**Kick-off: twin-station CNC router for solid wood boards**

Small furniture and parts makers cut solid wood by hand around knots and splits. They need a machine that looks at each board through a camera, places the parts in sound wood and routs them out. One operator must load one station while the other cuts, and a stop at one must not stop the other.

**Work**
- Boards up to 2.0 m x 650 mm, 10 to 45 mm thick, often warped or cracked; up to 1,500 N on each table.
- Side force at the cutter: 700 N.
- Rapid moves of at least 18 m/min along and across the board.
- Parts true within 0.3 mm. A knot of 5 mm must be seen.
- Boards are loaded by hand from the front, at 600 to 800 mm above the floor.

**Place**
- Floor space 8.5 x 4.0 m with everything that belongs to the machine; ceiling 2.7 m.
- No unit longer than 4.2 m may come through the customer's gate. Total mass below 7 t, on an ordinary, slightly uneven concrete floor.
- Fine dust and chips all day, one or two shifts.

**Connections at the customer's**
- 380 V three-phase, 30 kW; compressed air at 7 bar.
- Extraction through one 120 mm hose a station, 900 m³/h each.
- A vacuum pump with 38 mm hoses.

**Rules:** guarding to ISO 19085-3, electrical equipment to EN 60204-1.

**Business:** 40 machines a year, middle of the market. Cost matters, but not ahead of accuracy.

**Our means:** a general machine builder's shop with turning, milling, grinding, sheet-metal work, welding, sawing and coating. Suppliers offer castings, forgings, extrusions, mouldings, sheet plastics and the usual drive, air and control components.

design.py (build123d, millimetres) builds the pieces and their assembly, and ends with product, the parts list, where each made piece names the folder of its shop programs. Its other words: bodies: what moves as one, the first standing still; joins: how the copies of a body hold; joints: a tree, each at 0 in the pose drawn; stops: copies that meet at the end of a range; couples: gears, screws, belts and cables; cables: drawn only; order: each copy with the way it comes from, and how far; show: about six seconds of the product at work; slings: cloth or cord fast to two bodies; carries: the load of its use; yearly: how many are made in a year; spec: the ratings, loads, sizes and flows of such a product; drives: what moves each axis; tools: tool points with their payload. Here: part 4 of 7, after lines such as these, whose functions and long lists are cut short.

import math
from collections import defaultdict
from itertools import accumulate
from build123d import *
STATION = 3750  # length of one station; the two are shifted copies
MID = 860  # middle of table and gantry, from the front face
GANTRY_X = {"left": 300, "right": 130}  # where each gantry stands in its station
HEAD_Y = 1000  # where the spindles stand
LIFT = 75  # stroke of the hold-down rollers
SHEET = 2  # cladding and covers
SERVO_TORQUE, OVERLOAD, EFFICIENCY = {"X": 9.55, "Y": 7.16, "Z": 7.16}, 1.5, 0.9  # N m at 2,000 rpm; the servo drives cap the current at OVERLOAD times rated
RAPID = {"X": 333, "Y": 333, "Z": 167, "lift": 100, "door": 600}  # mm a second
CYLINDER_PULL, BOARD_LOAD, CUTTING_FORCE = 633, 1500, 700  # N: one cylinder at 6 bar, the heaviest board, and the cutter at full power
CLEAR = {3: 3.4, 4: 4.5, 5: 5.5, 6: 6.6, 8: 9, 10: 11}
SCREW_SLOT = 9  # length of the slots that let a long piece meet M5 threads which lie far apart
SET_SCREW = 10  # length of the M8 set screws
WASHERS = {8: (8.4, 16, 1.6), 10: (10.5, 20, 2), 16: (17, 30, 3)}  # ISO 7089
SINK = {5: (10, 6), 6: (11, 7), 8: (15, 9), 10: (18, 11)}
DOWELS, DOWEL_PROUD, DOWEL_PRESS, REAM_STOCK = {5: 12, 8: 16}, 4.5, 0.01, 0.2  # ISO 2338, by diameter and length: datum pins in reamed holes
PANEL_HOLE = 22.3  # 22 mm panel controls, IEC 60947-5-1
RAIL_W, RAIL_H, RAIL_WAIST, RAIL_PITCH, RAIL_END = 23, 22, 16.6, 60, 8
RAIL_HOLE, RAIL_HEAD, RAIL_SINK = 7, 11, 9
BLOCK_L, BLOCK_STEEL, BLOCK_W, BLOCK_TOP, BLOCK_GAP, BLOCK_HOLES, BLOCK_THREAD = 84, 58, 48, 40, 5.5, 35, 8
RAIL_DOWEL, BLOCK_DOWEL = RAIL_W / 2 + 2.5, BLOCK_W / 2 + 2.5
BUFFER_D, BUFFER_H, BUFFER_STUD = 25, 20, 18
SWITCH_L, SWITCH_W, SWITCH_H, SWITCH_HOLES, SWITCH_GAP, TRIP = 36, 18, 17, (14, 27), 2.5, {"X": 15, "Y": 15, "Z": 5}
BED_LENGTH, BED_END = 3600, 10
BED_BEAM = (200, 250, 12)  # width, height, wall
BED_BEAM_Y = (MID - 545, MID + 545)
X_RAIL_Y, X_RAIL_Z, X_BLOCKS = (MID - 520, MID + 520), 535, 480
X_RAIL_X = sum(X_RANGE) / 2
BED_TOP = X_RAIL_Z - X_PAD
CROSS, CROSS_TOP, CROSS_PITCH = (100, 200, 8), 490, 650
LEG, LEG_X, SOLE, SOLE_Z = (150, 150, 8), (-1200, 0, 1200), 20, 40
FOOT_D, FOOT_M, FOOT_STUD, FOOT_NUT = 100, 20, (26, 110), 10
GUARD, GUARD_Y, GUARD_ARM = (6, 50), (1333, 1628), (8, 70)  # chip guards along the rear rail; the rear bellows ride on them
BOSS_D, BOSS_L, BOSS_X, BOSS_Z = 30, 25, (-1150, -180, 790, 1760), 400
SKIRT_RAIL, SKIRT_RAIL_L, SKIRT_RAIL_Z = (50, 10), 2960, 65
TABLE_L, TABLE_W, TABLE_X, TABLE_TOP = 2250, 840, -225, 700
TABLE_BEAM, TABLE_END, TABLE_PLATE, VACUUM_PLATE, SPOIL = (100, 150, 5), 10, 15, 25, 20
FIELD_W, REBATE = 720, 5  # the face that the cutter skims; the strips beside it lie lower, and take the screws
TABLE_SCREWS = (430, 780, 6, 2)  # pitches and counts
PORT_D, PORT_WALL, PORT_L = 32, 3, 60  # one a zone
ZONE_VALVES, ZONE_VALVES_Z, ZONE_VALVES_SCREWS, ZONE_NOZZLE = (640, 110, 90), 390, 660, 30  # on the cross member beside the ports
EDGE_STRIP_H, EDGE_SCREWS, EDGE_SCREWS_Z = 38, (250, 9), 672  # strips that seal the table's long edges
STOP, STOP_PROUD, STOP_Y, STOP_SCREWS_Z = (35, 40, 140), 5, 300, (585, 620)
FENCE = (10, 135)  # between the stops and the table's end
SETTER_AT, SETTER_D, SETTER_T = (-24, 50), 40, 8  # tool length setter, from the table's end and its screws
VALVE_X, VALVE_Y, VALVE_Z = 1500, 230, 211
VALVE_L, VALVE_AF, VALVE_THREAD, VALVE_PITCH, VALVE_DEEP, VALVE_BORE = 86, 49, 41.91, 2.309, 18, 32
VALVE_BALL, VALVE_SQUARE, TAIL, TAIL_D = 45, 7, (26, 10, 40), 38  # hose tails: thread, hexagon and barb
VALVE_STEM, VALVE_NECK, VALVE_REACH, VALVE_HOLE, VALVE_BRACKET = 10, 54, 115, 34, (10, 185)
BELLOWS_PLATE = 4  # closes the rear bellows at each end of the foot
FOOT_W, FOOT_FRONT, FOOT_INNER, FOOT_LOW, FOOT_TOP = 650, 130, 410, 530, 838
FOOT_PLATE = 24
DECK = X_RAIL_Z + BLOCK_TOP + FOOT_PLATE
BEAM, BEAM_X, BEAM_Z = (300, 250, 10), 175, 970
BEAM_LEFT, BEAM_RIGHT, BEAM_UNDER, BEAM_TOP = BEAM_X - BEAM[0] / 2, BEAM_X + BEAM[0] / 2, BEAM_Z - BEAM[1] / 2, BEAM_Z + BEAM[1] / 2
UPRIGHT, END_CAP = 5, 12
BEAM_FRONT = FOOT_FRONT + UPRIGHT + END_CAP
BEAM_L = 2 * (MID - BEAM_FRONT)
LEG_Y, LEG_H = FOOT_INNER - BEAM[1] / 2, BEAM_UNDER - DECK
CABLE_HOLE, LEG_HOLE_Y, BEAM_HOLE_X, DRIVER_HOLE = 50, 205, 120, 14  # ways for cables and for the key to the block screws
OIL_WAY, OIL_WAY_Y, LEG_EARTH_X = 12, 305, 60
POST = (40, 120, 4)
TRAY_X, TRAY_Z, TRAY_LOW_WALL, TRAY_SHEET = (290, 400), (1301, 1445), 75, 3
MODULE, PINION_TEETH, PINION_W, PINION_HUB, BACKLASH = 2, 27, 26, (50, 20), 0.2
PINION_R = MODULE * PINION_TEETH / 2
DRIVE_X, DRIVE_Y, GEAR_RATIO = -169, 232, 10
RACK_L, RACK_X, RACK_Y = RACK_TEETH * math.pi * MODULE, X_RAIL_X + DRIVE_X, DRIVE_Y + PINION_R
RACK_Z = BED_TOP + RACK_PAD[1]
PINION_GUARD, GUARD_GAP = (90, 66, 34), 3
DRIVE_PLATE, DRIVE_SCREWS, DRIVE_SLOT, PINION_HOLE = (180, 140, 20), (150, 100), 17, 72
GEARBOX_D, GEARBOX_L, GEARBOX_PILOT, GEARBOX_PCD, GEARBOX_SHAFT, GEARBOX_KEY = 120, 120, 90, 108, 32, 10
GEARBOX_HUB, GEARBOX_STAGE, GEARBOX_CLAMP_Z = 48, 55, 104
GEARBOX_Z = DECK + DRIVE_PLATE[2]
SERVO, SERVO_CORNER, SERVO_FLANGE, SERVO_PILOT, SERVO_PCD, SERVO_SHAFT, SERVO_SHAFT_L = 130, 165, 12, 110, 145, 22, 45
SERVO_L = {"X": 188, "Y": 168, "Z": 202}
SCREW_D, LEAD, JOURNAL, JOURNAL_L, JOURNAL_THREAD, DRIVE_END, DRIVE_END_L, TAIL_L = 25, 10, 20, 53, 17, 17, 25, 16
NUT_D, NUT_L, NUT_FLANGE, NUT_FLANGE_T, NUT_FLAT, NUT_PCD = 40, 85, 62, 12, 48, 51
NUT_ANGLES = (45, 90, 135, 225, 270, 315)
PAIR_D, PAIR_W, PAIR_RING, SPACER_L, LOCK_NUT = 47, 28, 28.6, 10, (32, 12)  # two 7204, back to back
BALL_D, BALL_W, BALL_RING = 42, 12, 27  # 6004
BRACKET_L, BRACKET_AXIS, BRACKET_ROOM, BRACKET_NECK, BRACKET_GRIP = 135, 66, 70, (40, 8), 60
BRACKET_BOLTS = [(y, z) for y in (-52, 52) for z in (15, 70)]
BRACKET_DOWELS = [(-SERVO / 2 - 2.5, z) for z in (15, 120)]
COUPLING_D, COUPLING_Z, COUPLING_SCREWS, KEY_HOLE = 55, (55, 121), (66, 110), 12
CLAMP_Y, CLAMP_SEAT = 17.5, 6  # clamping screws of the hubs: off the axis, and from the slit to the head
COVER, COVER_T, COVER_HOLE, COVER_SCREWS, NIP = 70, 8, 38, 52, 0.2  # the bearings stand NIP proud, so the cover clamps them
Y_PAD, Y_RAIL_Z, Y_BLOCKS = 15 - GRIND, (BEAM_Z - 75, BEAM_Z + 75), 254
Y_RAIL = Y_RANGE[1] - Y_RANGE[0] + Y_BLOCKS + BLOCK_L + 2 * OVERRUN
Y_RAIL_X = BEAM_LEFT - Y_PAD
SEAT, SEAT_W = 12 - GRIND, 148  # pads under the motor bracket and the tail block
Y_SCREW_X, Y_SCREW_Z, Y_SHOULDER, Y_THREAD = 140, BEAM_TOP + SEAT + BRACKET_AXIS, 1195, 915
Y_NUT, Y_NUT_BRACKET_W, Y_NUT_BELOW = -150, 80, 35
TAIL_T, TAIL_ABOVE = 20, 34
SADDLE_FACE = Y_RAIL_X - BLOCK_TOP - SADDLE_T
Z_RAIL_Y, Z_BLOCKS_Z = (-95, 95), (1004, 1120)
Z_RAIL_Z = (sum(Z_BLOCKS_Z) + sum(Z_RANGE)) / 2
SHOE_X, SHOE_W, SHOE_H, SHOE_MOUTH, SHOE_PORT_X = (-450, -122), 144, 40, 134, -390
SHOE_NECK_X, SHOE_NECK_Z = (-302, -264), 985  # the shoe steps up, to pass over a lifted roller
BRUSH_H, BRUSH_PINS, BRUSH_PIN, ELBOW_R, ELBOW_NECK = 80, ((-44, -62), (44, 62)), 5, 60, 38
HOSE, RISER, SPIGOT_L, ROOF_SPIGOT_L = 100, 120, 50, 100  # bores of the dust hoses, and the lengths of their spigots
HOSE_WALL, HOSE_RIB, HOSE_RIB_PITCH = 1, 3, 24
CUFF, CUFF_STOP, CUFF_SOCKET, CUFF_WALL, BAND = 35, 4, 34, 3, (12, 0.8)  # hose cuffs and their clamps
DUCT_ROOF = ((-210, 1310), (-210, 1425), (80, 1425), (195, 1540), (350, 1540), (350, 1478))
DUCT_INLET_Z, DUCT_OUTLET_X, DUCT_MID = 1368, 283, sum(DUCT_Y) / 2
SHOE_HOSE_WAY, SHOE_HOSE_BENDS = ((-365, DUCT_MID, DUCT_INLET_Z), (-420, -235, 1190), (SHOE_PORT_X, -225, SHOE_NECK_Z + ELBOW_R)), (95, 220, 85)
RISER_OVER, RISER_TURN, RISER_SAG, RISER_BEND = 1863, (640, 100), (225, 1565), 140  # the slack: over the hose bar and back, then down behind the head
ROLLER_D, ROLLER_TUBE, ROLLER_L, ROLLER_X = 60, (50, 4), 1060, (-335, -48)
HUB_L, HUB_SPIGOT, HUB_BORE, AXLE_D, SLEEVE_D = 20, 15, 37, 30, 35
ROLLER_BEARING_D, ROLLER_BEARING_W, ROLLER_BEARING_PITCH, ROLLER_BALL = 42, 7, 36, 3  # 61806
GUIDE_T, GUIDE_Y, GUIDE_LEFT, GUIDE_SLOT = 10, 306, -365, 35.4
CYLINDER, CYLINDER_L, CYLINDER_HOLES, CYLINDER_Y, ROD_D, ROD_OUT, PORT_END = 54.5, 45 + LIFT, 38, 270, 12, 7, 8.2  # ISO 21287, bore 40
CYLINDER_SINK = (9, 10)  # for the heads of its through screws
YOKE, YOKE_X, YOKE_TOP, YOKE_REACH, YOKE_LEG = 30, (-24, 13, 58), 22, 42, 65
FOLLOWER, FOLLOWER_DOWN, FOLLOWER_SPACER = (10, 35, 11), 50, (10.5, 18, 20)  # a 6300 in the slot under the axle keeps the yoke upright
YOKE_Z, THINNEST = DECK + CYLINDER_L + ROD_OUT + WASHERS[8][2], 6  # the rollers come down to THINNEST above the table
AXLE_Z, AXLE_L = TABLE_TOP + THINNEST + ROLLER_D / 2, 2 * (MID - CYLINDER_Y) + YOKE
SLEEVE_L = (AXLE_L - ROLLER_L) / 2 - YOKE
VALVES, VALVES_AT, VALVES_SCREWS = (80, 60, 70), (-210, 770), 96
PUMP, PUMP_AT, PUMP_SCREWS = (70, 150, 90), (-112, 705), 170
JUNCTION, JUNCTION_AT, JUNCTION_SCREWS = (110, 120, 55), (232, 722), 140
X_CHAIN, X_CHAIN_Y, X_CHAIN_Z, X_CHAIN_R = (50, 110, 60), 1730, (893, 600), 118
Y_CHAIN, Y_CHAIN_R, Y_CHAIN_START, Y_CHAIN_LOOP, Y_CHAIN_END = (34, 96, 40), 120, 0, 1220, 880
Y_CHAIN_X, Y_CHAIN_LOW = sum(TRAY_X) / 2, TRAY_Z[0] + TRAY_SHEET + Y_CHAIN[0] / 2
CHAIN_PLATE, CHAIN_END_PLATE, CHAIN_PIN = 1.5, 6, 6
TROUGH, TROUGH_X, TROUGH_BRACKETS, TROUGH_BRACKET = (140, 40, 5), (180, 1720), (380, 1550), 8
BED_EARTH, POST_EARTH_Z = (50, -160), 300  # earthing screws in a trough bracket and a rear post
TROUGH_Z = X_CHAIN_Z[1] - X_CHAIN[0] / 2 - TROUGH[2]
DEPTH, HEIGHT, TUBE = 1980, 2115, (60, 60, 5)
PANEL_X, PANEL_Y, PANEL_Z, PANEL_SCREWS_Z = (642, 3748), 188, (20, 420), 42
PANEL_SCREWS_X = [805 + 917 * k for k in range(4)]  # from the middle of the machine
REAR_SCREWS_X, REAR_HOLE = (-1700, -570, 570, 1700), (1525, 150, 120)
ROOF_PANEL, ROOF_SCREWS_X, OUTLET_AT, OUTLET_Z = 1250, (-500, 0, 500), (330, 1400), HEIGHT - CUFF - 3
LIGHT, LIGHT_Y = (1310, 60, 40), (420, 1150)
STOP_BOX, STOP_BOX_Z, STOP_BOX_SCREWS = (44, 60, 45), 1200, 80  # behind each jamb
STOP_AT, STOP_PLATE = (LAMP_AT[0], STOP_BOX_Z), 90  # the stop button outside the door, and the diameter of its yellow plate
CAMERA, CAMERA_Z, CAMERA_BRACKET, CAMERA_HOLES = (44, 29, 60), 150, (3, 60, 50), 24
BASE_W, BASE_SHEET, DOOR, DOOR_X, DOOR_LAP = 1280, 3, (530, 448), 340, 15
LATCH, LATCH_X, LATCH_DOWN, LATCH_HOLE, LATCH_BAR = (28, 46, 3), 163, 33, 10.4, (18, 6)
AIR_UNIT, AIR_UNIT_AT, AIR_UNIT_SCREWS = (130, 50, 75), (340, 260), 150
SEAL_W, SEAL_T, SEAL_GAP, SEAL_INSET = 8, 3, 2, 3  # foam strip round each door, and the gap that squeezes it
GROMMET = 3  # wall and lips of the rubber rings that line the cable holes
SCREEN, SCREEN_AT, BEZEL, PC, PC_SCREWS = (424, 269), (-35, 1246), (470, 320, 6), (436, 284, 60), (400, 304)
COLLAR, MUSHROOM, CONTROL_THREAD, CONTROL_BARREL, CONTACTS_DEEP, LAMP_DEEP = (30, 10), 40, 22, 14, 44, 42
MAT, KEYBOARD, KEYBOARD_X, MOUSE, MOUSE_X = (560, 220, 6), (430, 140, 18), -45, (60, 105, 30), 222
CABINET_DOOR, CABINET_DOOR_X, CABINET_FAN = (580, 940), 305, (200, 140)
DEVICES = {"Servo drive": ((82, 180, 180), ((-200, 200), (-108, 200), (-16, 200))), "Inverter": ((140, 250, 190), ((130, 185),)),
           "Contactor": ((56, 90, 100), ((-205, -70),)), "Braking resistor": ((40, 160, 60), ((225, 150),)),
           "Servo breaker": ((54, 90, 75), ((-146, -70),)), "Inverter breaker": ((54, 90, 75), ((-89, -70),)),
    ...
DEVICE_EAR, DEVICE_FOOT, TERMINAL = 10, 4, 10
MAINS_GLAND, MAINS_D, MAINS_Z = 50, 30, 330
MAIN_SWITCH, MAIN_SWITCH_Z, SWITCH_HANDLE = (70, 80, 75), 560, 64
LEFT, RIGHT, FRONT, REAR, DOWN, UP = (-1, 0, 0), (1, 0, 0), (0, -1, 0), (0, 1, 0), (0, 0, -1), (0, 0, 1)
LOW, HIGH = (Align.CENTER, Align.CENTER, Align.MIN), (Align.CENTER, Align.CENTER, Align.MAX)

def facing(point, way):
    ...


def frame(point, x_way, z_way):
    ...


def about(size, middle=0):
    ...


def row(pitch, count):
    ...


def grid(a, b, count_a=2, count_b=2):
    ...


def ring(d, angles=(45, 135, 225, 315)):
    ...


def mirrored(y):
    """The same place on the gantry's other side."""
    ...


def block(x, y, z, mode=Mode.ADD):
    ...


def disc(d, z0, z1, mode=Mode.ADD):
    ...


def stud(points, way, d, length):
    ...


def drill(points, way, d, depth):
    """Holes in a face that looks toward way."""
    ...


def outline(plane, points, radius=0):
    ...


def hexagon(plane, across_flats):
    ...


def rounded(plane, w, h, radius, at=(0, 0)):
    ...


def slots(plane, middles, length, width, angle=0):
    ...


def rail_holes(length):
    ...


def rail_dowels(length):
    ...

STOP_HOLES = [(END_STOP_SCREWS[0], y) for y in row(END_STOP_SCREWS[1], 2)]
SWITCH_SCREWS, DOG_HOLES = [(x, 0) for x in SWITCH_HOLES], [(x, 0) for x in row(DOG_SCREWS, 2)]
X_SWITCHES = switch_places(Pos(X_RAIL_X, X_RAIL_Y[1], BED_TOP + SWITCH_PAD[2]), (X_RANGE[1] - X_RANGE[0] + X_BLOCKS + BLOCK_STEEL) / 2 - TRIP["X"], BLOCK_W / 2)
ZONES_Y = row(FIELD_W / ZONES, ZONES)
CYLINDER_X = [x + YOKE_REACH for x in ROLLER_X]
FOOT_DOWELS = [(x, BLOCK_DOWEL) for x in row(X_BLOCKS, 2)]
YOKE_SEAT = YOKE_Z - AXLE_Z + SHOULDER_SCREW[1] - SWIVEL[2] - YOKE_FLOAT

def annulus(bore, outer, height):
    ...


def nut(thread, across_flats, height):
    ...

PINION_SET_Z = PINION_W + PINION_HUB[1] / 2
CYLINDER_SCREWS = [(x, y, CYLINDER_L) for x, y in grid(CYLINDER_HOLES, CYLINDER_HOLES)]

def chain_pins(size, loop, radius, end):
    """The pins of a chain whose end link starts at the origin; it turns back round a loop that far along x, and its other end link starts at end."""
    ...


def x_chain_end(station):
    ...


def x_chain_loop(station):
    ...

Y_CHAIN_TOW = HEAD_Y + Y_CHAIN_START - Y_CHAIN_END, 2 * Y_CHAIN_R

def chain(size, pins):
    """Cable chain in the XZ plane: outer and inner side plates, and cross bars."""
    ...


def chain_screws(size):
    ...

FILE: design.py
def make_chain_end(size):
    """End link: its plate looks down, and the chain hangs on its two headed pins."""
    h, w, pitch = size
    inner = w / 2 - CHAIN_PLATE - 0.2
    with BuildPart() as link:
        block((0, pitch / 2), about(2 * inner), (-h / 2, CHAIN_END_PLATE - h / 2))
        for way in (FRONT, REAR):
            extrude(outline(Plane.XZ.offset(-way[1] * inner), [(0, -h / 2), (pitch / 2, -h / 2), (pitch + 8, -8), (pitch + 8, 8), (0, 8)]), amount=-CHAIN_PLATE, dir=way)
            stud([(pitch, way[1] * inner, 0)], way, CHAIN_PIN, CHAIN_PLATE + 1)
            stud([(pitch, way[1] * (w / 2 + 0.2), 0)], way, CHAIN_PIN + 1.2, 1)
        drill(chain_screws(size), DOWN, 5, CHAIN_END_PLATE)
    return link.part


def make_x_chain(station):
    return chain(X_CHAIN, chain_pins(X_CHAIN, x_chain_loop(station), X_CHAIN_R, x_chain_end(station)))


def make_y_chain():
    return chain(Y_CHAIN, chain_pins(Y_CHAIN, Y_CHAIN_LOOP - Y_CHAIN_END, Y_CHAIN_R, Y_CHAIN_TOW))


# ================================================================ bought: dust hoses, air and vacuum

def hose(bore, corners, radii):
    """A ribbed hose round the corners, plain where its ends lie in their cuffs."""
    path = FilletPolyline(*corners, radius=radii)
    ribbed = path.length - 2 * CUFF_SOCKET
    count = 2 * round(ribbed / HOSE_RIB_PITCH / 2)
    rings, across = [], Vector(REAR)
    for at, rib in [(CUFF_STOP, 0), *((CUFF_SOCKET + ribbed * k / count, HOSE_RIB * (k % 2)) for k in range(count + 1)), (path.length - CUFF_STOP, 0)]:
        way = path % (at / path.length)
        across = (across - way * across.dot(way)).normalized()
        rings.append((Plane(origin=path @ (at / path.length), x_dir=across, z_dir=way), bore / 2 + rib))

    def section(plane, radius):
        with BuildSketch(plane) as sketch:
            Circle(radius + HOSE_WALL)
            Circle(radius, mode=Mode.SUBTRACT)
        return sketch.sketch

    with BuildPart() as part:
        loft([section(*ring_) for ring_ in rings], ruled=True)
    return part.part


DUCT_INLET = DUCT_ROOF[0][0] - SPIGOT_L, DUCT_MID, DUCT_INLET_Z
DUCT_OUTLET = DUCT_OUTLET_X, DUCT_MID, DUCT_ROOF[-2][1] + SPIGOT_L
ELBOW_MOUTH = SHOE_PORT_X, -ELBOW_R - ELBOW_NECK, SHOE_NECK_Z + ELBOW_R


def make_shoe_hose():
    return hose(HOSE, [DUCT_INLET, *SHOE_HOSE_WAY, ELBOW_MOUTH], SHOE_HOSE_BENDS)


def roof_outlet(station):
    """The lower end of the roof's spigot, seen from the station's head."""
    return OUTLET_AT[0] - GANTRY_X[station], OUTLET_AT[1] - HEAD_Y, OUTLET_Z


def make_riser_hose(station):
    """Its slack reaches to the far corners of the travel."""
    (x0, y0, _), (x1, y1, _), (turn, back), (drop, sag) = DUCT_OUTLET, roof_outlet(station), RISER_TURN, RISER_SAG
    way = [(x0, y0, RISER_OVER), (turn, y0, RISER_OVER), (turn, back, RISER_OVER), (drop, back, RISER_OVER), (drop, back, sag), (x1, y1, sag)]
    return hose(RISER, [DUCT_OUTLET, *way, roof_outlet(station)], RISER_BEND)

def make_hose_cuff(bore):
    """The spigot ends at z = 0, against a ring that also stops the hose."""
    with BuildPart() as cuff:
        disc(bore + 2 * CUFF_WALL, -CUFF, CUFF_SOCKET)
        for z in row(BAND[0] + 3, 2):  # a bead on each side of the clamp
            disc(bore + 2 * CUFF_WALL + 3, *about(3, z - CUFF / 2))
        disc(bore, -CUFF, 0, Mode.SUBTRACT)
        disc(bore - 2 * SHEET, 0, CUFF_STOP, Mode.SUBTRACT)
        disc(bore + 2 * HOSE_WALL + 0.1, CUFF_STOP, CUFF_SOCKET, Mode.SUBTRACT)
    return cuff.part


def make_hose_clamp(bore):
    (w, t), d = BAND, bore + 2 * CUFF_WALL
    with BuildPart() as clamp:
        disc(d + 2 * t, *about(w))
        stud([(d / 2 + 4.5, -12, 0)], REAR, 9, 24)  # worm
        disc(d, *about(w), Mode.SUBTRACT)
    return clamp.part


def make_vacuum_valve():
    """The pipe runs along x, and the stem points up."""
    with BuildPart() as body:
        stud([(-VALVE_L / 2 + VALVE_DEEP, 0, 0)], RIGHT, VALVE_BALL + 5, VALVE_L - 2 * VALVE_DEEP)
        for side in (-1, 1):
            extrude(hexagon(Plane.YZ.offset(side * VALVE_L / 2), VALVE_AF), amount=-side * (VALVE_DEEP + 1))
        disc(VALVE_HOLE - 4, 0, VALVE_NECK)
        drill([(VALVE_L / 2, 0, 0)], RIGHT, VALVE_BORE, VALVE_L)
        for side, way in ((-1, LEFT), (1, RIGHT)):
            drill([(side * VALVE_L / 2, 0, 0)], way, VALVE_THREAD, VALVE_DEEP)
        Sphere(VALVE_BALL / 2 + 0.1, mode=Mode.SUBTRACT)
        disc(VALVE_STEM + 0.1, 0, VALVE_NECK, Mode.SUBTRACT)
    return body.part


def make_valve_ball():
    top = VALVE_NECK + 0.5
    with BuildPart() as ball:
        Sphere(VALVE_BALL / 2)
        disc(VALVE_STEM, 0, top)
        block(about(VALVE_SQUARE), about(VALVE_SQUARE), (top, top + 8))
        drill([(VALVE_L / 2, 0, 0)], RIGHT, VALVE_BORE, VALVE_L)
    return ball.part


def make_valve_lever():
    low = VALVE_NECK + 0.5
    with BuildPart() as lever:
        disc(VALVE_HOLE + 8, low, low + 4)
        extrude(outline(Plane.XZ, [(10, low), (24, low), (40, low + 12), (44, low + 12), (44, low + 16), (38, low + 16), (22, low + 4), (10, low + 4)]), amount=8, both=True)
        extrude(rounded(Plane.YZ.offset(42), 22, 8, 3.5, (0, low + 14)), amount=VALVE_REACH - 42)  # grip
        block(about(VALVE_SQUARE), about(VALVE_SQUARE), (low, low + 4), Mode.SUBTRACT)
    return lever.part


def make_hose_tail():
    """Its thread points down from z = 0."""
    thread, collar, barb = TAIL
    with BuildPart() as tail:
        disc(VALVE_THREAD, -thread, 0)
        extrude(hexagon(Plane.XY, VALVE_AF), amount=collar)
        disc(TAIL_D, collar, collar + barb)
        disc(VALVE_BORE, -thread, collar + barb, Mode.SUBTRACT)
    return tail.part


def unit_case(size, pitch, upright):
    """The case of a unit whose back lies on z = 0, with a foot for one M5 screw at each of two sides."""
    w, h, d = size
    spots = [(0, v, DEVICE_FOOT) if upright else (v, 0, DEVICE_FOOT) for v in row(pitch, 2)]
    extrude(rounded(Plane.XY, w, h, 4), amount=d)
    extrude(slots(Plane.XY, [(0, 0)], pitch + 14, 14, 90 * upright), amount=DEVICE_FOOT)
    drill(spots, UP, CLEAR[5], DEVICE_FOOT)


def make_valve_block():
    w, h, d = VALVES
    with BuildPart() as valves:
        unit_case((w, h, d / 2), VALVES_SCREWS, False)
        for x in row(w / 3, 3):  # a solenoid valve for each roller, and one for the tool's release
            block(about(w / 3 - 4, x), about(h - 6), (d / 2, d))
    return valves.part


def make_zone_valves():
    """Its back lies on z = 0, its nozzles to the zones look up, and the one from the pump looks to -y."""
    w, h, d = ZONE_VALVES
    with BuildPart() as valves:
        unit_case(ZONE_VALVES, ZONE_VALVES_SCREWS, False)
        extrude(slots(Plane.XY, [(x, 0) for x in row(ZONE_VALVES_SCREWS, 2)], SCREW_SLOT, CLEAR[5]), amount=DEVICE_FOOT, mode=Mode.SUBTRACT)
        stud([(x, 0, d) for x in ZONES_Y], UP, PORT_D, ZONE_NOZZLE)
        stud([(x, h / 2, d / 2) for x in ZONES_Y], REAR, 40, 40)  # coils
        stud([(0, -h / 2, d / 2)], FRONT, TAIL_D, ZONE_NOZZLE)
    return valves.part


def make_oil_pump():
    w, h, d = PUMP
    with BuildPart() as pump:
        unit_case((w, h, d / 4), PUMP_SCREWS, True)
        block(about(w), (h / 6, h / 2 - 4), (d / 4, d))
        stud([(0, h / 6, d - w / 2)], FRONT, w - 6, 2 * h / 3)  # tank
    return pump.part


def make_air_unit():
    w, h, d = AIR_UNIT
    with BuildPart() as unit:
        unit_case(AIR_UNIT, AIR_UNIT_SCREWS, False)
        stud([(x, -h / 2, d / 2) for x in row(w / 2, 2)], FRONT, 44, 90)  # filter bowls
        stud([(-w / 4, h / 2, d / 2)], REAR, 36, 45)  # regulator's knob
        stud([(-w / 4, 0, d)], UP, 42, 22)  # gauge
    return unit.part


# ================================================================ bought: electrics

def make_junction_box():
    with BuildPart() as box:
        unit_case(JUNCTION, JUNCTION_SCREWS, True)
        chamfer(box.edges().group_by(Axis.Z)[-1], 2)
    return box.part


def make_device(name):
    """A unit of the cabinet, with its display and terminal strips in front."""
    (w, h, d), _ = DEVICES[name]
    with BuildPart() as device:
        unit_case((w, h, d), h + 2 * DEVICE_EAR, True)
        block(about(w - 16), about(h / 5, h / 6), (d - 2, d), Mode.SUBTRACT)
        for y in row(h - 24, 2):
            block(about(w - 12), about(12, y), (d, d + TERMINAL))
    return device.part


def make_filter_fan(deep):
    """Snaps into the wall that lies under z = 0."""
    d = CABINET_FAN[0]
    with BuildPart() as fan:
        extrude(rounded(Plane.XY, d + 30, d + 30, 6), amount=12)
        disc(d, -deep, 0)
        with Locations((0, 0, -SHEET)):
            Cone(d / 2, d / 2 + 0.8, 4, align=HIGH)
        disc(d - 4, -deep, 6, Mode.SUBTRACT)
        extrude(slots(Plane.XY.offset(12), [(0, y) for y in row(12, 11)], 0.7 * d, 8), amount=-6, mode=Mode.SUBTRACT)
    return fan.part


def make_grommet(hole, wall):
    """Lines a hole in the wall that lies under z = 0."""
    with BuildPart() as grommet:
        disc(hole + 2 * GROMMET, 0, GROMMET)
        disc(hole, -wall, 0)
        with Locations((0, 0, -wall)):
            Cone(hole / 2 - 1, hole / 2 + 0.8, GROMMET, align=HIGH)
        disc(hole - 2 * GROMMET, -wall - GROMMET, GROMMET, Mode.SUBTRACT)
    return grommet.part


def make_cable_entry(side):
    """A split insert that shuts a hole in the cabinet's back, and grips each cable; it is cut to them. Seen from the machine, y points up."""
    hole = REAR_HOLE[2]
    with BuildPart() as entry:
        add(make_grommet(hole, SHEET))
        disc(hole - GROMMET, -SHEET - GROMMET, GROMMET)
        for x, z, d in cabinet_crossings(side):
            drill([(x, z, GROMMET)], UP, d, SHEET + 2 * GROMMET)
    return entry.part


def make_door_seal(size):
    """It sticks to the door's back, z = 0."""
    w, h = (length - 2 * SEAL_INSET for length in size)
    with BuildPart() as seal:
        extrude(rounded(Plane.XY, w, h, SEAL_W + 2), amount=-SEAL_T)
        extrude(rounded(Plane.XY, w - 2 * SEAL_W, h - 2 * SEAL_W, 2), amount=-SEAL_T, mode=Mode.SUBTRACT)
    return seal.part


def make_mains_gland():
    with BuildPart() as gland:
        disc(MAINS_GLAND, -15, 0)
        extrude(hexagon(Plane.XY, MAINS_GLAND + 10), amount=8)
        disc(MAINS_GLAND + 6, 8, 40)
        fillet(gland.edges().sort_by(Axis.Z)[-1], 8)
        disc(MAINS_D, -15, 40, Mode.SUBTRACT)
    return gland.part


def make_gland_nut():
    return nut(MAINS_GLAND, MAINS_GLAND + 10, 5)


def make_camera():
    """Its back lies on y = 0, and it looks down."""
    w, d, h = CAMERA
    with BuildPart() as camera:
        extrude(rounded(Plane.XY, w, d, 3, (0, -d / 2)), amount=h / 2, both=True)
        stud([(0, -d / 2, -h / 2)], DOWN, d - 1, 45)
        drill([(0, -d / 2, -h / 2 - 45)], DOWN, d - 6, 3)
        drill([(x, 0, 0) for x in row(CAMERA_HOLES, 2)], REAR, 4, 7)
    return camera.part


def make_light_bar():
    length, w, h = LIGHT
    with BuildPart() as bar:
        block(about(length), about(w), (-DEVICE_FOOT, 0))
        extrude(rounded(Plane.YZ, w, h, 12, (0, -h / 2)), amount=ROOF_PANEL / 2 - TUBE[0] / 2, both=True)
        drill([(x, 0, 0) for x in row(ROOF_PANEL, 2)], UP, CLEAR[5], DEVICE_FOOT)
    return bar.part


def make_stop_box():
    deep = STOP_BOX[2]
    with BuildPart() as box:
        unit_case(STOP_BOX, STOP_BOX_SCREWS, True)
        disc(18, deep, deep + 12)
        disc(MUSHROOM, deep + 12, deep + 28)
        fillet(box.edges().sort_by(Axis.Z)[-1], 9)
    return box.part


def make_switch_handle():
    with BuildPart() as handle:
        extrude(rounded(Plane.XY, SWITCH_HANDLE, SWITCH_HANDLE, 6), amount=6)
        disc(SWITCH_HANDLE - 10, 6, 16)
        extrude(slots(Plane.XY.offset(16), [(0, 0)], SWITCH_HANDLE - 16, 12, 90), amount=18)
        disc(CONTROL_THREAD, -CONTROL_BARREL, 0)
    return handle.part


def make_main_switch():
    """Its fixing collar stands on z = 0."""
    w, h, d = MAIN_SWITCH
    with BuildPart() as switch:
        disc(COLLAR[0] + 10, 0, CONTROL_BARREL)
        block(about(w), about(h), (CONTROL_BARREL, d))
        disc(CONTROL_THREAD, 0, CONTROL_BARREL, Mode.SUBTRACT)
    return switch.part


def panel_control():
    """Collar on z = 0, and the threaded barrel behind it."""
    disc(COLLAR[0], 0, COLLAR[1])
    disc(CONTROL_THREAD, -CONTROL_BARREL, 0)


def make_stop_button():
    with BuildPart() as button:
        panel_control()
        disc(18, COLLAR[1], 20)
        disc(MUSHROOM, 20, 36)
        fillet(button.edges().sort_by(Axis.Z)[-1], 9)
    return button.part


def make_stop_plate():
    """Says that the button on it stops its own station alone."""
    return annulus(PANEL_HOLE, STOP_PLATE, SHEET)


def make_selector_switch():
    with BuildPart() as switch:
        panel_control()
        extrude(slots(Plane.XY.offset(COLLAR[1]), [(0, 0)], 27, 7, 90), amount=14)
    return switch.part


def make_reset_button():
    with BuildPart() as button:
        panel_control()
        disc(CONTROL_THREAD, COLLAR[1], COLLAR[1] + 4)
        fillet(button.edges().sort_by(Axis.Z)[-1], 2)
    return button.part


def make_signal_lamp():
    with BuildPart() as lamp:
        panel_control()
        fillet(lamp.edges().sort_by(Axis.Z)[-1], 5)
        disc(CONTROL_THREAD - 2, -LAMP_DEEP, 0)
    return lamp.part


def make_lamp_nut():
    return nut(CONTROL_THREAD, 26, 2.5)


def make_contact_block():
    """Its fixing collar stands on z = 0."""
    with BuildPart() as contacts:
        disc(COLLAR[0], 0, CONTROL_BARREL)
        block(about(20), about(38), (CONTROL_BARREL, CONTACTS_DEEP))
        disc(CONTROL_THREAD, 0, CONTROL_BARREL, Mode.SUBTRACT)
    return contacts.part


PC_HOLES = [(x, y, 0) for x, y in grid(*PC_SCREWS)]


def make_panel_pc():
    """The back of its bezel is z = 0."""
    with BuildPart() as pc:
        extrude(rounded(Plane.XY, BEZEL[0], BEZEL[1], 6), amount=BEZEL[2])
        chamfer(pc.edges().group_by(Axis.Z)[-1], 1.5)
        block(about(PC[0]), about(PC[1]), (-PC[2], 0))
        block(about(SCREEN[0] + 3), about(SCREEN[1] + 3), (BEZEL[2] - 3, BEZEL[2]), Mode.SUBTRACT)
        drill(PC_HOLES, DOWN, 4, BEZEL[2] - 1)
    return pc.part


def make_screen():
    with BuildPart() as screen:
        block(about(SCREEN[0]), about(SCREEN[1]), (BEZEL[2] - 3, BEZEL[2] - 1))
    return screen.part


def make_keyboard():
    w, d, h = KEYBOARD
    with BuildPart() as keyboard:
        extrude(rounded(Plane.XY, w, d, 6), amount=h - 6)
        with Locations((0, 0, h - 6)), GridLocations(19, 19, 21, 6):
            Box(16, 16, 6, align=LOW)
    return keyboard.part


def make_mouse():
    w, d, h = MOUSE
    with BuildPart() as mouse:
        for part, z in ((0.96, 0), (1, 0.3), (0.82, 0.75), (0.35, 1)):
            with BuildSketch(Plane.XY.offset(z * h)):
                Ellipse(part * w / 2, part * d / 2)
        loft()
    return mouse.part


LATCH_DEEP = BASE_SHEET + SEAL_GAP + SHEET


def make_latch_plate():
    """The door's face is z = 0."""
    w, h, t = LATCH
    with BuildPart() as plate:
        extrude(rounded(Plane.XY, w, h, 4, (0, w / 2 - h / 2)), amount=t)
        disc(LATCH_HOLE - 0.3, 0, t, Mode.SUBTRACT)
    return plate.part


def make_latch():
    """Locked: its bar stands across the slot."""
    with BuildPart() as latch:
        disc(20, LATCH[2], LATCH[2] + 5)
        extrude(slots(Plane.XY.offset(LATCH[2] + 5), [(0, 0)], 18, 5, 90), amount=8)
        disc(LATCH_HOLE - 0.4, -LATCH_DEEP - 4, LATCH[2])
        extrude(slots(Plane.XY.offset(-LATCH_DEEP), [(0, 0)], *LATCH_BAR, 90), amount=-4)
    return latch.part


# ================================================================ assembly

PLACES, BODIES, JOINS, ORDER, JOINTS, STOPS, COUPLES, DRIVES, SLINGS, TOOLS = defaultdict(list), defaultdict(list), [], [], [], [], [], [], [], []
HOME, TURNED_OVER, TURNED_ROUND = Location(), Rot(180, 0, 0), Rot(0, 0, 180)


def listed(vector):
    return [round(v, 3) + 0.0 for v in vector]


def join(kind, these, those):
    JOINS.extend([a, b, kind] for a in these for b in those)


def latest(piece, count=1):
    """The copies of a piece that were placed last."""
    return [f"{piece}-{len(PLACES[piece]) - k}" for k in reversed(range(count))]


class Site:
    """Where pieces are fitted: the body they belong to, the datum of their places, and the steps of the order."""

    def __init__(self, body, datum, steps):
        self.body, self.datum, self.steps = body, datum, steps

    def at(self, place=HOME, body=None):
        return Site(body or self.body, self.datum * place, self.steps)

    def aside(self, place=HOME, body=None):
        """A bench where a group is built before it is brought in."""
        return Site(body or self.body, self.datum * place, [])

    def point(self, point):
        return listed((self.datum * Pos(*point)).position)

    def way(self, way):
        return listed((self.datum * Pos(*way)).position - self.datum.position)

    def copy(self, piece, place=HOME, body=None):
        PLACES[piece].append(self.datum * (place if isinstance(place, Location) else Pos(*place)))
        name = f"{piece}-{len(PLACES[piece])}"
        BODIES[body or self.body].append(name)
        return name

    def step(self, names, way=UP, travel=150, path=None, **words):
        move = {"path": [self.way(p) for p in path]} if path else {} if "in_place" in words else {"from": self.way(way), "travel": travel}
        self.steps.append({"put": list(names), **move, **words})
        return list(names)

    def put(self, piece, places=(HOME,), way=UP, travel=150, body=None, **words):
        return self.step([self.copy(piece, place, body) for place in places], way, travel, **words)

    def weld(self, piece, places, to, way=UP, travel=150):
        names = self.put(piece, places, way, travel)
        join("weld", names, to)
        return names

    def screw(self, kind, m, length, points, way, travel=None, body=None, path=None):
        return self.put(f"{kind} screw M{m}x{length}", [facing(p, way) for p in points], way, travel or length + 10, body, path=path)

    def dowel(self, points, way, into, d=5):
        """Presses in the pins that a piece is pushed against while its screws are tightened."""
        join("press", self.put(f"Dowel {d}", [facing(Vector(p) + Vector(way) * (DOWEL_PROUD - DOWELS[d]), way) for p in points], way, DOWELS[d] + 5), into)

    def bring(self, bench, name, way=UP, travel=300, path=None):
        name = f"{name} {sum('group' in step and step['group'].startswith(name) for step in ORDER) + 1}"
        ORDER.append({"group": name, "steps": bench.steps})
        self.step([f"@{name}"], way, travel, path)

    def joint(self, name, kind, point, axis, span=None, **words):
        """A joint on this site's body; the body that it moves has its name."""
        JOINTS.append({"name": name, "type": kind, "on": self.body, "moves": name, "at": self.point(point), "axis": self.way(axis), **({"range": list(span)} if span else {}), **words})


def middle(x, z, y=0):
    """The place of a wall panel."""
    return sum(x) / 2, y, sum(z) / 2


def handed(side, x, z, y):
    """A front panel of the right station, or the same panel turned over for the left one."""
    return Pos(side * sum(x) / 2, y + SHEET * (side < 0), sum(z) / 2) * Rot(0, 0, 180 * (side < 0))


BED_EARTH_AT = TROUGH_BRACKETS[0] - TROUGH_BRACKET / 2, BED_BEAM_Y[1] + BED_BEAM[0] / 2 + BED_EARTH[0], TROUGH_Z + BED_EARTH[1]
ZONE_VALVES_AT = frame(((CROSS_PITCH - CROSS[0]) / 2, MID, ZONE_VALVES_Z), FRONT, LEFT)


def weld_bed(bed, side):
    beams = bed.put("Bed beam", [(0, y, BED_TOP - BED_BEAM[1] / 2) for y in BED_BEAM_Y])
    front, rear = beams[:1], beams[1:]
    crosses = bed.weld("Cross member", [(x, MID, CROSS_TOP - CROSS[1] / 2) for x in row(CROSS_PITCH, 6)], beams, travel=300)
    legs = []
    for beam, y in zip(beams, BED_BEAM_Y):
        for x in LEG_X:
            legs += bed.weld("Bed leg", [(x, y, SOLE_Z + SOLE)], [beam], DOWN)
            bed.weld("Sole plate", [(x, y, SOLE_Z)], legs[-1:], DOWN)
    ends = [bed.weld("Bed end", [(way[0] * (BED_LENGTH + BED_END) / 2, MID, BED_TOP)], beams, way)[0] for way in (LEFT, RIGHT)]
    for beam, y in zip(beams, X_RAIL_Y):
        bed.weld("X rail pad", [(X_RAIL_X, y, X_RAIL_Z)], [beam])
    bed.weld("Rack pad", [(RACK_X, RACK_Y, RACK_Z)], front)
    bed.weld("Switch pad", X_SWITCHES, rear)
    arms = bed.weld("Guard arm", [(x, BED_BEAM_Y[1] + BED_BEAM[0] / 2, BED_TOP) for x in LEG_X], rear, REAR)
    for y, under in zip(GUARD_Y, (rear, arms)):
        bed.weld("Chip guard", [(0, y, BED_TOP)], under)
    bed.weld("Valve bracket", [(side * (VALVE_X - STATION / 2) + x, VALVE_Y, VALVE_Z) for x in (-VALVE_L / 2 - VALVE_BRACKET[0], VALVE_L / 2)], front, DOWN)
    bed.weld("Skirt rail", [Pos(side * (sum(PANEL_SCREWS_X) / 4 - STATION / 2), PANEL_Y + SHEET, SKIRT_RAIL_Z) * Rot(-90, 0, 0)], legs[:3], FRONT)
    bed.weld("Panel boss", [facing((side * x, PANEL_Y + SHEET + BOSS_L, BOSS_Z), FRONT) for x in BOSS_X], front, FRONT)
    brackets = bed.weld("Trough bracket", [(x, BED_BEAM_Y[1] + BED_BEAM[0] / 2, TROUGH_Z) for x in TROUGH_BRACKETS], rear, REAR)
    bed.weld("Chain trough", [(TROUGH_X[0], X_CHAIN_Y, TROUGH_Z)], brackets)
    earth(bed, BED_EARTH_AT, LEFT)
    table = bed.at(Pos(TABLE_X, MID, 0))
    beams = table.weld("Table beam", [(0, y, CROSS_TOP + TABLE_BEAM[1] / 2) for y in row((TABLE_W - TABLE_BEAM[0]) / 2, 3)], crosses[1:4])
    table_ends = table.weld("Table end", [(x, 0, CROSS_TOP) for x in row(TABLE_L - TABLE_END, 2)], beams, travel=200)
    plate = table.weld("Table plate", [(0, 0, CROSS_TOP + TABLE_BEAM[1])], beams[::2] + table_ends)
    table.weld("Vacuum port", [(0, y, CROSS_TOP + TABLE_BEAM[1]) for y in ZONES_Y], plate, DOWN, 400)
    valves = bed.at(ZONE_VALVES_AT)
    valves.put("Zone valves", path=[(0, 0, 60), (0, -500, 0)])
    valves.screw("Cap", 5, 10, [(x, 0, DEVICE_FOOT) for x in row(ZONE_VALVES_SCREWS, 2)], UP, path=[(0, 0, 150), (0, -500, 0)])
    for x, y in ((x, y) for x in LEG_X for y in BED_BEAM_Y):
        foot = bed.aside(Pos(x, y, 0))
        foot.put("Levelling foot")
        foot.put("Foot nut", [(0, 0, SOLE_Z - FOOT_NUT)])
        bed.bring(foot, "foot", DOWN, 100)
    return ends


def fit_table(station):
    table = station.at(Pos(TABLE_X, MID, TABLE_TOP))
    join("glue", table.put("Vacuum plate", [(0, 0, -SPOIL - VACUUM_PLATE)]), latest("Table plate"))  # the bond also seals the ports
    table.put("Spoil board", [(0, 0, -SPOIL)])
    table.screw("Cap", 8, 45, [(x, y, -REBATE - SINK[8][1]) for x, y in grid(*TABLE_SCREWS)], UP)
    for turn in (HOME, TURNED_ROUND):
        edge = table.at(turn * Pos(0, -TABLE_W / 2, 0))
        edge.put("Edge strip", way=FRONT)
        edge.screw("Button", 5, 12, [(x, -SHEET, EDGE_SCREWS_Z - TABLE_TOP) for x in row(*EDGE_SCREWS)], FRONT)
    levels, fence = [z - TABLE_TOP for z in STOP_SCREWS_Z], TABLE_L / 2 + FENCE[0]
    table.put("Board fence", [(TABLE_L / 2, 0, 0)])
    table.put("Board stop", [(fence, y, 0) for y in (-STOP_Y, STOP_Y)])
    table.screw("Cap", 8, 45, [(fence + STOP[0] - SINK[8][1], y, z) for y in (-STOP_Y, STOP_Y) for z in levels], RIGHT)
    table.put("Tool setter", [(-TABLE_L / 2, -STOP_Y, 0)])
    table.screw("Cap", 8, 25, [(-TABLE_L / 2 - SETTER_T, -STOP_Y, z) for z in levels], LEFT)


def pin_rails(site, length, rails, seats, sides=(1, 1)):
    """Presses in the dowels of two rails. rails: their frames; seats: what each lies on."""
    for place, under, side in zip(rails, seats, sides):
        site.at(place).dowel([(x, side * RAIL_DOWEL, 0) for x in rail_dowels(length)], UP, [under])


def fit_rails(site, axis, joint, length, rails, blocks):
    """Screws down two rails against their dowels, and runs their blocks on. rails: their frames; blocks: their places along them."""
    for rail in map(site.at, rails):
        rail.put(f"{axis} rail")
        rail.screw("Cap", 6, 25, [(x, 0, RAIL_H - RAIL_SINK) for x in rail_holes(length)], UP)
        for x in blocks:
            rail.put("Rail block", [(x, 0, 0)], body=joint, path=[(length / 2 + BLOCK_L / 2 + 5 - x, 0, 0), (0, 0, 150)])


def fit_stops(site, piece, size, places, screws):
    """End stops with their buffers, which it gives. screws: their length."""
    buffers = []
    for stop in map(site.at, places):
        stop.put(piece)
        stop.screw("Cap", 8, screws, [(x, y, size[0] - SINK[8][1]) for x, y in STOP_HOLES], UP, 110)
        buffers += stop.put("Buffer", [facing((0, 0, size[1]), LEFT)], LEFT, BUFFER_STUD + 2)
    return buffers


def fit_switches(site, places):
    for switch in map(site.at, places):
        switch.put("Limit switch")
        switch.screw("Cap", 4, 25, [(x, y, SWITCH_H) for x, y in SWITCH_SCREWS], UP, 110)


def fit_dog(site, piece, height, screws):
    name = site.put(piece)
    site.screw("Cap", 8, screws, [(x, y, height - SINK[8][1]) for x, y in DOG_HOLES], UP)
    return name[0]


def end_travel(joint, span, striker, buffers):
    STOPS.extend({"joint": joint, "at": at, "between": [striker, buffer]} for at, buffer in zip(span, buffers))


def earth(site, point, way, path=None):
    site.put("Earth screw", [facing(point, way)], way, 25, path=path)


Y_RAILS = [frame((Y_RAIL_X, MID, z), REAR, LEFT) for z in Y_RAIL_Z]
Z_RAILS = [frame((SADDLE_FACE, y, Z_RAIL_Z), UP, LEFT) for y in Z_RAIL_Y]
Y_DRIVE, Y_TAIL = frame((Y_SCREW_X, Y_SHOULDER, Y_SCREW_Z), DOWN, REAR), -Y_THREAD - TAIL_T / 2


def weld_gantry(gantry):
    both = (HOME, Pos(0, 2 * MID, 0) * TURNED_OVER)
    beam = gantry.put("Gantry beam", [(BEAM_X, MID, BEAM_Z)])
    legs = gantry.weld("Gantry leg", [Pos(BEAM_X, 0, DECK + LEG_H / 2) * turn * Pos(0, LEG_Y, 0) for turn in both], beam, DOWN)
    plates = [gantry.weld(piece, [(0, y, DECK)], [leg], DOWN)[0] for piece, y, leg in zip(("Foot plate", "Rear foot plate"), X_RAIL_Y, legs)]
    gantry.weld("Front guide", [(0, GUIDE_Y, DECK)], plates[:1] + legs[:1], LEFT)
    gantry.weld("Rear guide", [(0, mirrored(GUIDE_Y + GUIDE_T), DECK)], plates[1:] + legs[1:], LEFT)
    caps = [gantry.weld("End cap", [(BEAM_X, y, BEAM_Z)], beam, way)[0] for y, way in ((BEAM_FRONT - END_CAP, FRONT), (mirrored(BEAM_FRONT), REAR))]
    posts = gantry.weld("Tray post", [(BEAM_RIGHT - POST[0] / 2, MID + y, BEAM_TOP) for y in row(BEAM_L - POST[1], 2)], beam, travel=400)
    gantry.weld("Chain tray", [(Y_CHAIN_X, MID, TRAY_Z[0])], caps + posts, travel=200)
    rail_pads = gantry.weld("Y rail pad", Y_RAILS, beam, LEFT)
    bracket_pads = gantry.weld("Bracket pad", [(Y_SCREW_X, y, BEAM_TOP + SEAT) for y in (Y_SHOULDER + Y_TAIL - BRACKET_BOLTS[0][1], Y_SHOULDER)], beam, travel=400)
    # The seats of the blocks are ground now; what hangs below them is stitched on after that.
    gantry.weld("Pinion guard", [(DRIVE_X, RACK_Y - MODULE - GUARD_GAP - PINION_GUARD[1] / 2, DECK - FOOT_PLATE - PINION_GUARD[2])], plates[:1], DOWN)
    gantry.weld("Foot bar", [(0, FOOT_FRONT + SHEET, FOOT_LOW)], plates[:1], DOWN)
    ends = [gantry.weld("Bellows plate", [(way[0] * (FOOT_W + BELLOWS_PLATE) / 2, X_RAIL_Y[1], DECK)], plates[1:], way)[0] for way in (LEFT, RIGHT)]
    # All its dowels are pressed in on the bench, so that no rail block takes the force.
    gantry.dowel([(x, X_RAIL_Y[0] + y, DECK - FOOT_PLATE) for x, y in FOOT_DOWELS], DOWN, plates[:1])
    pin_rails(gantry, Y_RAIL, Y_RAILS, rail_pads)
    for pad, spots in zip(bracket_pads, ([(BRACKET_DOWELS[0][0], Y_TAIL)], BRACKET_DOWELS)):
        gantry.at(Y_DRIVE).dowel([(BRACKET_AXIS, y, z) for y, z in spots], LEFT, [pad])
    for y, way in ((LEG_Y, FRONT), (mirrored(LEG_Y), REAR)):
        by_hand_hole = [(0, 0, -LEG_H / 2), (JUNCTION_AT[0] - BEAM_HOLE_X, 0, 0), Vector(way) * BEAM[1]]
        join("snap", gantry.put(f"Grommet {CABLE_HOLE}", [facing((BEAM_HOLE_X, y, BEAM_UNDER), DOWN)], path=by_hand_hole), beam)
    for leg, y in zip(legs, (LEG_HOLE_Y, mirrored(LEG_HOLE_Y))):
        line_holes(gantry, CABLE_HOLE, [(BEAM_LEFT, y, DECK + LEG_H / 2)], LEFT, [leg])
    line_holes(gantry, CABLE_HOLE, [(BEAM_HOLE_X, mirrored(LEG_Y - BEAM[1] / 2), DECK + LEG_H / 2)], REAR, legs[1:])
    earth(gantry, (LEG_EARTH_X, mirrored(LEG_Y - BEAM[1] / 2), DECK + LEG_H / 2), REAR)
    return {"Front": plates[:1] * 2, "Rear": ends}, caps


def fit_servo(site, axis, rotor_body, turn=0):
    """On a flange at the site's origin. Gives case and rotor."""
    motor = site.step([site.copy(f"{axis} servo", Rot(0, 0, turn)), site.copy(f"{axis} servo rotor", body=rotor_body)])
    site.screw("Cap", 8, 25, [(x, y, SERVO_FLANGE) for x, y in ring(SERVO_PCD)], UP, SERVO_L[axis] + 25)
    return motor


def clamp_shafts(site, hub, shafts, levels, body):
    site.screw("Cap", 5, 20, [(-CLAMP_SEAT, CLAMP_Y, z) for z in levels], LEFT, 100, body)
    join("clamp", hub, shafts)


def fit_x_drive(gantry, name, rack):
    joint, pinion_body, rotor_body = f"{name} X", f"{name} pinion", f"{name} X rotor"
    drive = gantry.aside(Pos(DRIVE_X, DRIVE_Y, GEARBOX_Z))
    mesh = Rot(0, 0, math.degrees((GANTRY_X[name] + DRIVE_X - RACK_X) / PINION_R))
    _, output, hub = drive.step([drive.copy("Gearbox"), drive.copy("Gearbox output", mesh, pinion_body), drive.copy("Gearbox input", body=rotor_body)])
    drive.put("Drive plate", [(0, 0, -DRIVE_PLATE[2])], DOWN)
    drive.screw("Cap", 8, 25, [(x, y, SINK[8][1] - DRIVE_PLATE[2]) for x, y in ring(GEARBOX_PCD)], DOWN)
    wheel = drive.at(Pos(0, 0, RACK_Z + 1 - GEARBOX_Z) * mesh, pinion_body)
    pinion = wheel.put("Pinion", way=DOWN)
    wheel.put("Set screw", [facing((GEARBOX_SHAFT / 2 + SET_SCREW, 0, PINION_SET_Z), RIGHT)], RIGHT, 30)
    motor = fit_servo(drive.at(Pos(0, 0, GEARBOX_L)), "X", rotor_body)
    clamp_shafts(drive, [hub], motor[1:], [GEARBOX_CLAMP_Z], rotor_body)
    gantry.bring(drive, "X drive")
    spots = [(DRIVE_X + x, DRIVE_Y + y) for x, y in grid(*DRIVE_SCREWS)]
    gantry.put("Washer M10", [(x, y, GEARBOX_Z) for x, y in spots], travel=400)
    gantry.screw("Cap", 10, 45, [(x, y, GEARBOX_Z + WASHERS[10][2]) for x, y in spots], UP, 400)
    for body in (pinion_body, rotor_body):
        gantry.joint(body, "hinge", (DRIVE_X, DRIVE_Y, GEARBOX_Z), UP)
    COUPLES.append({"follows": pinion_body, "drive": joint, "ratio": math.degrees(1 / PINION_R), "between": pinion + rack, "unit": True})
    COUPLES.append({"follows": rotor_body, "drive": pinion_body, "ratio": GEAR_RATIO, "between": [hub, output], "unit": True})
    force = lambda torque: round(torque * GEAR_RATIO * EFFICIENCY * 1000 / PINION_R, -1)
    DRIVES.append({"joint": joint, "by": motor, "rated": force(SERVO_TORQUE["X"]), "peak": force(OVERLOAD * SERVO_TORQUE["X"]), "speed": RAPID["X"]})


def fit_bearing(site, place, inner_body, outer_body, way, kind=("Bearing inner ring", "Bearing outer ring")):
    return site.step([site.copy(kind[0], place, inner_body), site.copy(kind[1], place, outer_body)], way, 60)


def screw_drive(site, axis, name, flange, turn):
    """Bracket, bearings, screw, nut and motor on a bench at the site's origin. flange: where that of the nut lies along the screw."""
    joint, body = f"{name} {axis}", f"{name} {axis} screw"
    spindle = site.aside(body=joint)
    screw, ball_nut = spindle.step([spindle.copy(f"{axis} ball screw", body=body), spindle.copy(f"{axis} ball nut", (0, 0, flange))])
    spindle.put(f"{axis} nut bracket", [(0, 0, flange)], travel=100 - flange)
    spindle.screw("Cap", 6, 25, [(x, y, flange - NUT_FLANGE_T) for x, y in ring(NUT_PCD, NUT_ANGLES)], DOWN)
    drive = site.aside()
    drive.put("Motor bracket")
    fit_bearing(drive, HOME, body, drive.body, DOWN, ("Thrust inner rings", "Thrust outer rings"))
    drive.put("Bearing cover", way=DOWN)
    drive.screw("Cap", 6, 20, [(x, y, -COVER_T) for x, y in grid(COVER_SCREWS, COVER_SCREWS)], DOWN)
    drive.bring(spindle, f"{axis} screw", DOWN)
    drive.put("Bearing spacer", [(0, 0, PAIR_W + SPACER_L)], body=body)
    drive.put("Bearing lock nut", [(0, 0, PAIR_W + SPACER_L)], body=body)
    coupling = drive.put("Coupling", body=body)
    motor = fit_servo(drive.at(Pos(0, 0, BRACKET_L)), axis, body, turn)
    clamp_shafts(drive, coupling, [screw, motor[1]], COUPLING_SCREWS, body)
    site.joint(body, "hinge", (0, 0, 0), UP)
    COUPLES.append({"follows": body, "drive": joint, "ratio": -360 / LEAD, "between": [screw, ball_nut], "unit": True})
    force = lambda torque: round(torque * math.tau * EFFICIENCY * 1000 / LEAD, -1)
    DRIVES.append({"joint": joint, "by": motor, "rated": force(SERVO_TORQUE[axis]), "peak": force(OVERLOAD * SERVO_TORQUE[axis]), "speed": RAPID[axis], "brake": axis == "Z"})
    return drive, screw


def bolt_bracket(site, spots):
    site.screw("Cap", 8, 70, [(BRACKET_AXIS - BRACKET_GRIP, y, z) for y, z in spots], LEFT, 160)


def fit_y_drive(gantry, name):
    site = gantry.at(Y_DRIVE)
    drive, screw = screw_drive(site, "Y", name, HEAD_Y + Y_NUT - Y_SHOULDER, -90)
    inner, outer = fit_bearing(drive, Pos(0, 0, -Y_THREAD - BALL_W), f"{name} Y screw", gantry.body, DOWN)
    join("press", [inner], [screw])
    drive.put("Tail block", [(0, 0, -Y_THREAD)], DOWN)
    site.bring(drive, "Y drive", LEFT, 500)
    bolt_bracket(site, BRACKET_BOLTS + [(y, Y_TAIL) for y, _ in BRACKET_BOLTS[::2]])

def fit_cylinders(bench, name, k):
    """The two that lift one roller; their screws go in from above. Gives the front one."""
    pairs = []
    for y in (CYLINDER_Y, mirrored(CYLINDER_Y)):
        stand = bench.at(Pos(CYLINDER_X[k], y, DECK) * Rot(0, 0, 180 * (y > MID)))
        pairs.append(stand.step([stand.copy("Air cylinder"), stand.copy("Piston rod", body=f"{name} lift {k + 1}")], FRONT, 250))
        stand.screw("Cap", 5, 120, [(u, v, z - CYLINDER_SINK[1]) for u, v, z in CYLINDER_SCREWS], UP, 125)
    return pairs[0]


def fit_roller(gantry, name, k, cylinder):
    x, lift_body, roller_body = ROLLER_X[k], f"{name} lift {k + 1}", f"{name} roller {k + 1}"
    roller = gantry.aside(Pos(x, MID, AXLE_Z), roller_body)
    tube = roller.put("Roller tube", [facing((0, 0, 0), REAR)])
    hubs = [roller.weld("Roller hub", [facing((0, way[1] * ROLLER_L / 2, 0), way)], tube, way)[0] for way in (FRONT, REAR)]
    join("glue", roller.put("Roller cover", [facing((0, -ROLLER_L / 2, 0), REAR)], FRONT, ROLLER_L + 20), tube)
    for hub, way in zip(hubs, (FRONT, REAR)):
        _, outer = fit_bearing(roller, facing((0, way[1] * (ROLLER_L / 2 - ROLLER_BEARING_W), 0), way), lift_body, roller_body, way, ("Roller inner ring", "Roller outer ring"))
        join("press", [outer], [hub])
    gantry.bring(roller, "roller", travel=800)
    lift = gantry.at(Pos(x, MID, 0), lift_body)
    sleeves = [lift.put("Guide sleeve", [facing((0, way[1] * (ROLLER_L / 2 + SLEEVE_L), AXLE_Z), way)], way, 250)[0] for way in (FRONT, REAR)]
    lift.put("Roller axle", [facing((0, 0, AXLE_Z), REAR)], FRONT, AXLE_L + 200)
    followers = []
    for way, inward in ((FRONT, REAR), (REAR, FRONT)):
        y = way[1] * (MID - CYLINDER_Y)
        lift.put("Washer M8", [(YOKE_REACH, y, YOKE_Z - WASHERS[8][2])], travel=50)
        lift.put("Yoke", [(0, y, AXLE_Z)], way, 200)
        lift.put("Swivel washers", [(YOKE_REACH, y, AXLE_Z + YOKE_SEAT)], travel=50)
        lift.put("Shoulder screw", [(YOKE_REACH, y, YOKE_Z)], travel=50)
        lift.put("Set screw", [facing((-AXLE_D / 2 - SET_SCREW, y, AXLE_Z), LEFT)], LEFT, 20)
        leg, past_roller = facing((0, y + inward[1] * YOKE / 2, AXLE_Z - FOLLOWER_DOWN), inward), [Vector(inward) * 60, (-ROLLER_D, 0, 0), (0, 0, 900)]
        lift.put("Follower spacer", [leg], path=past_roller)
        followers += lift.put("Follower", [leg * Pos(0, 0, FOLLOWER_SPACER[2])], path=past_roller)
        lift.put("Cap screw M10x45", [leg * Pos(0, 0, FOLLOWER_SPACER[2] + FOLLOWER[2])], path=past_roller)
    gantry.joint(lift_body, "slide", (x, MID, AXLE_Z), UP, (0, LIFT))
    lift.joint(roller_body, "hinge", (0, 0, AXLE_Z), REAR)
    guide = latest("Front guide")[0]
    STOPS.extend({"joint": lift_body, "at": at, "between": [runner, guide]} for at, runner in ((0, followers[0]), (LIFT, sleeves[0])))
    DRIVES.append({"joint": lift_body, "by": cylinder, "rated": 2 * CYLINDER_PULL, "peak": 2 * CYLINDER_PULL, "speed": RAPID["lift"]})


def fit_unit(site, piece, place, pitch, upright, travel=150):
    """Screws on a unit whose case has two feet."""
    unit = site.at(place)
    name = unit.put(piece, travel=travel)
    unit.screw("Cap", 5, 10, [(0, v, DEVICE_FOOT) if upright else (v, 0, DEVICE_FOOT) for v in row(pitch, 2)], UP, travel)
    return name
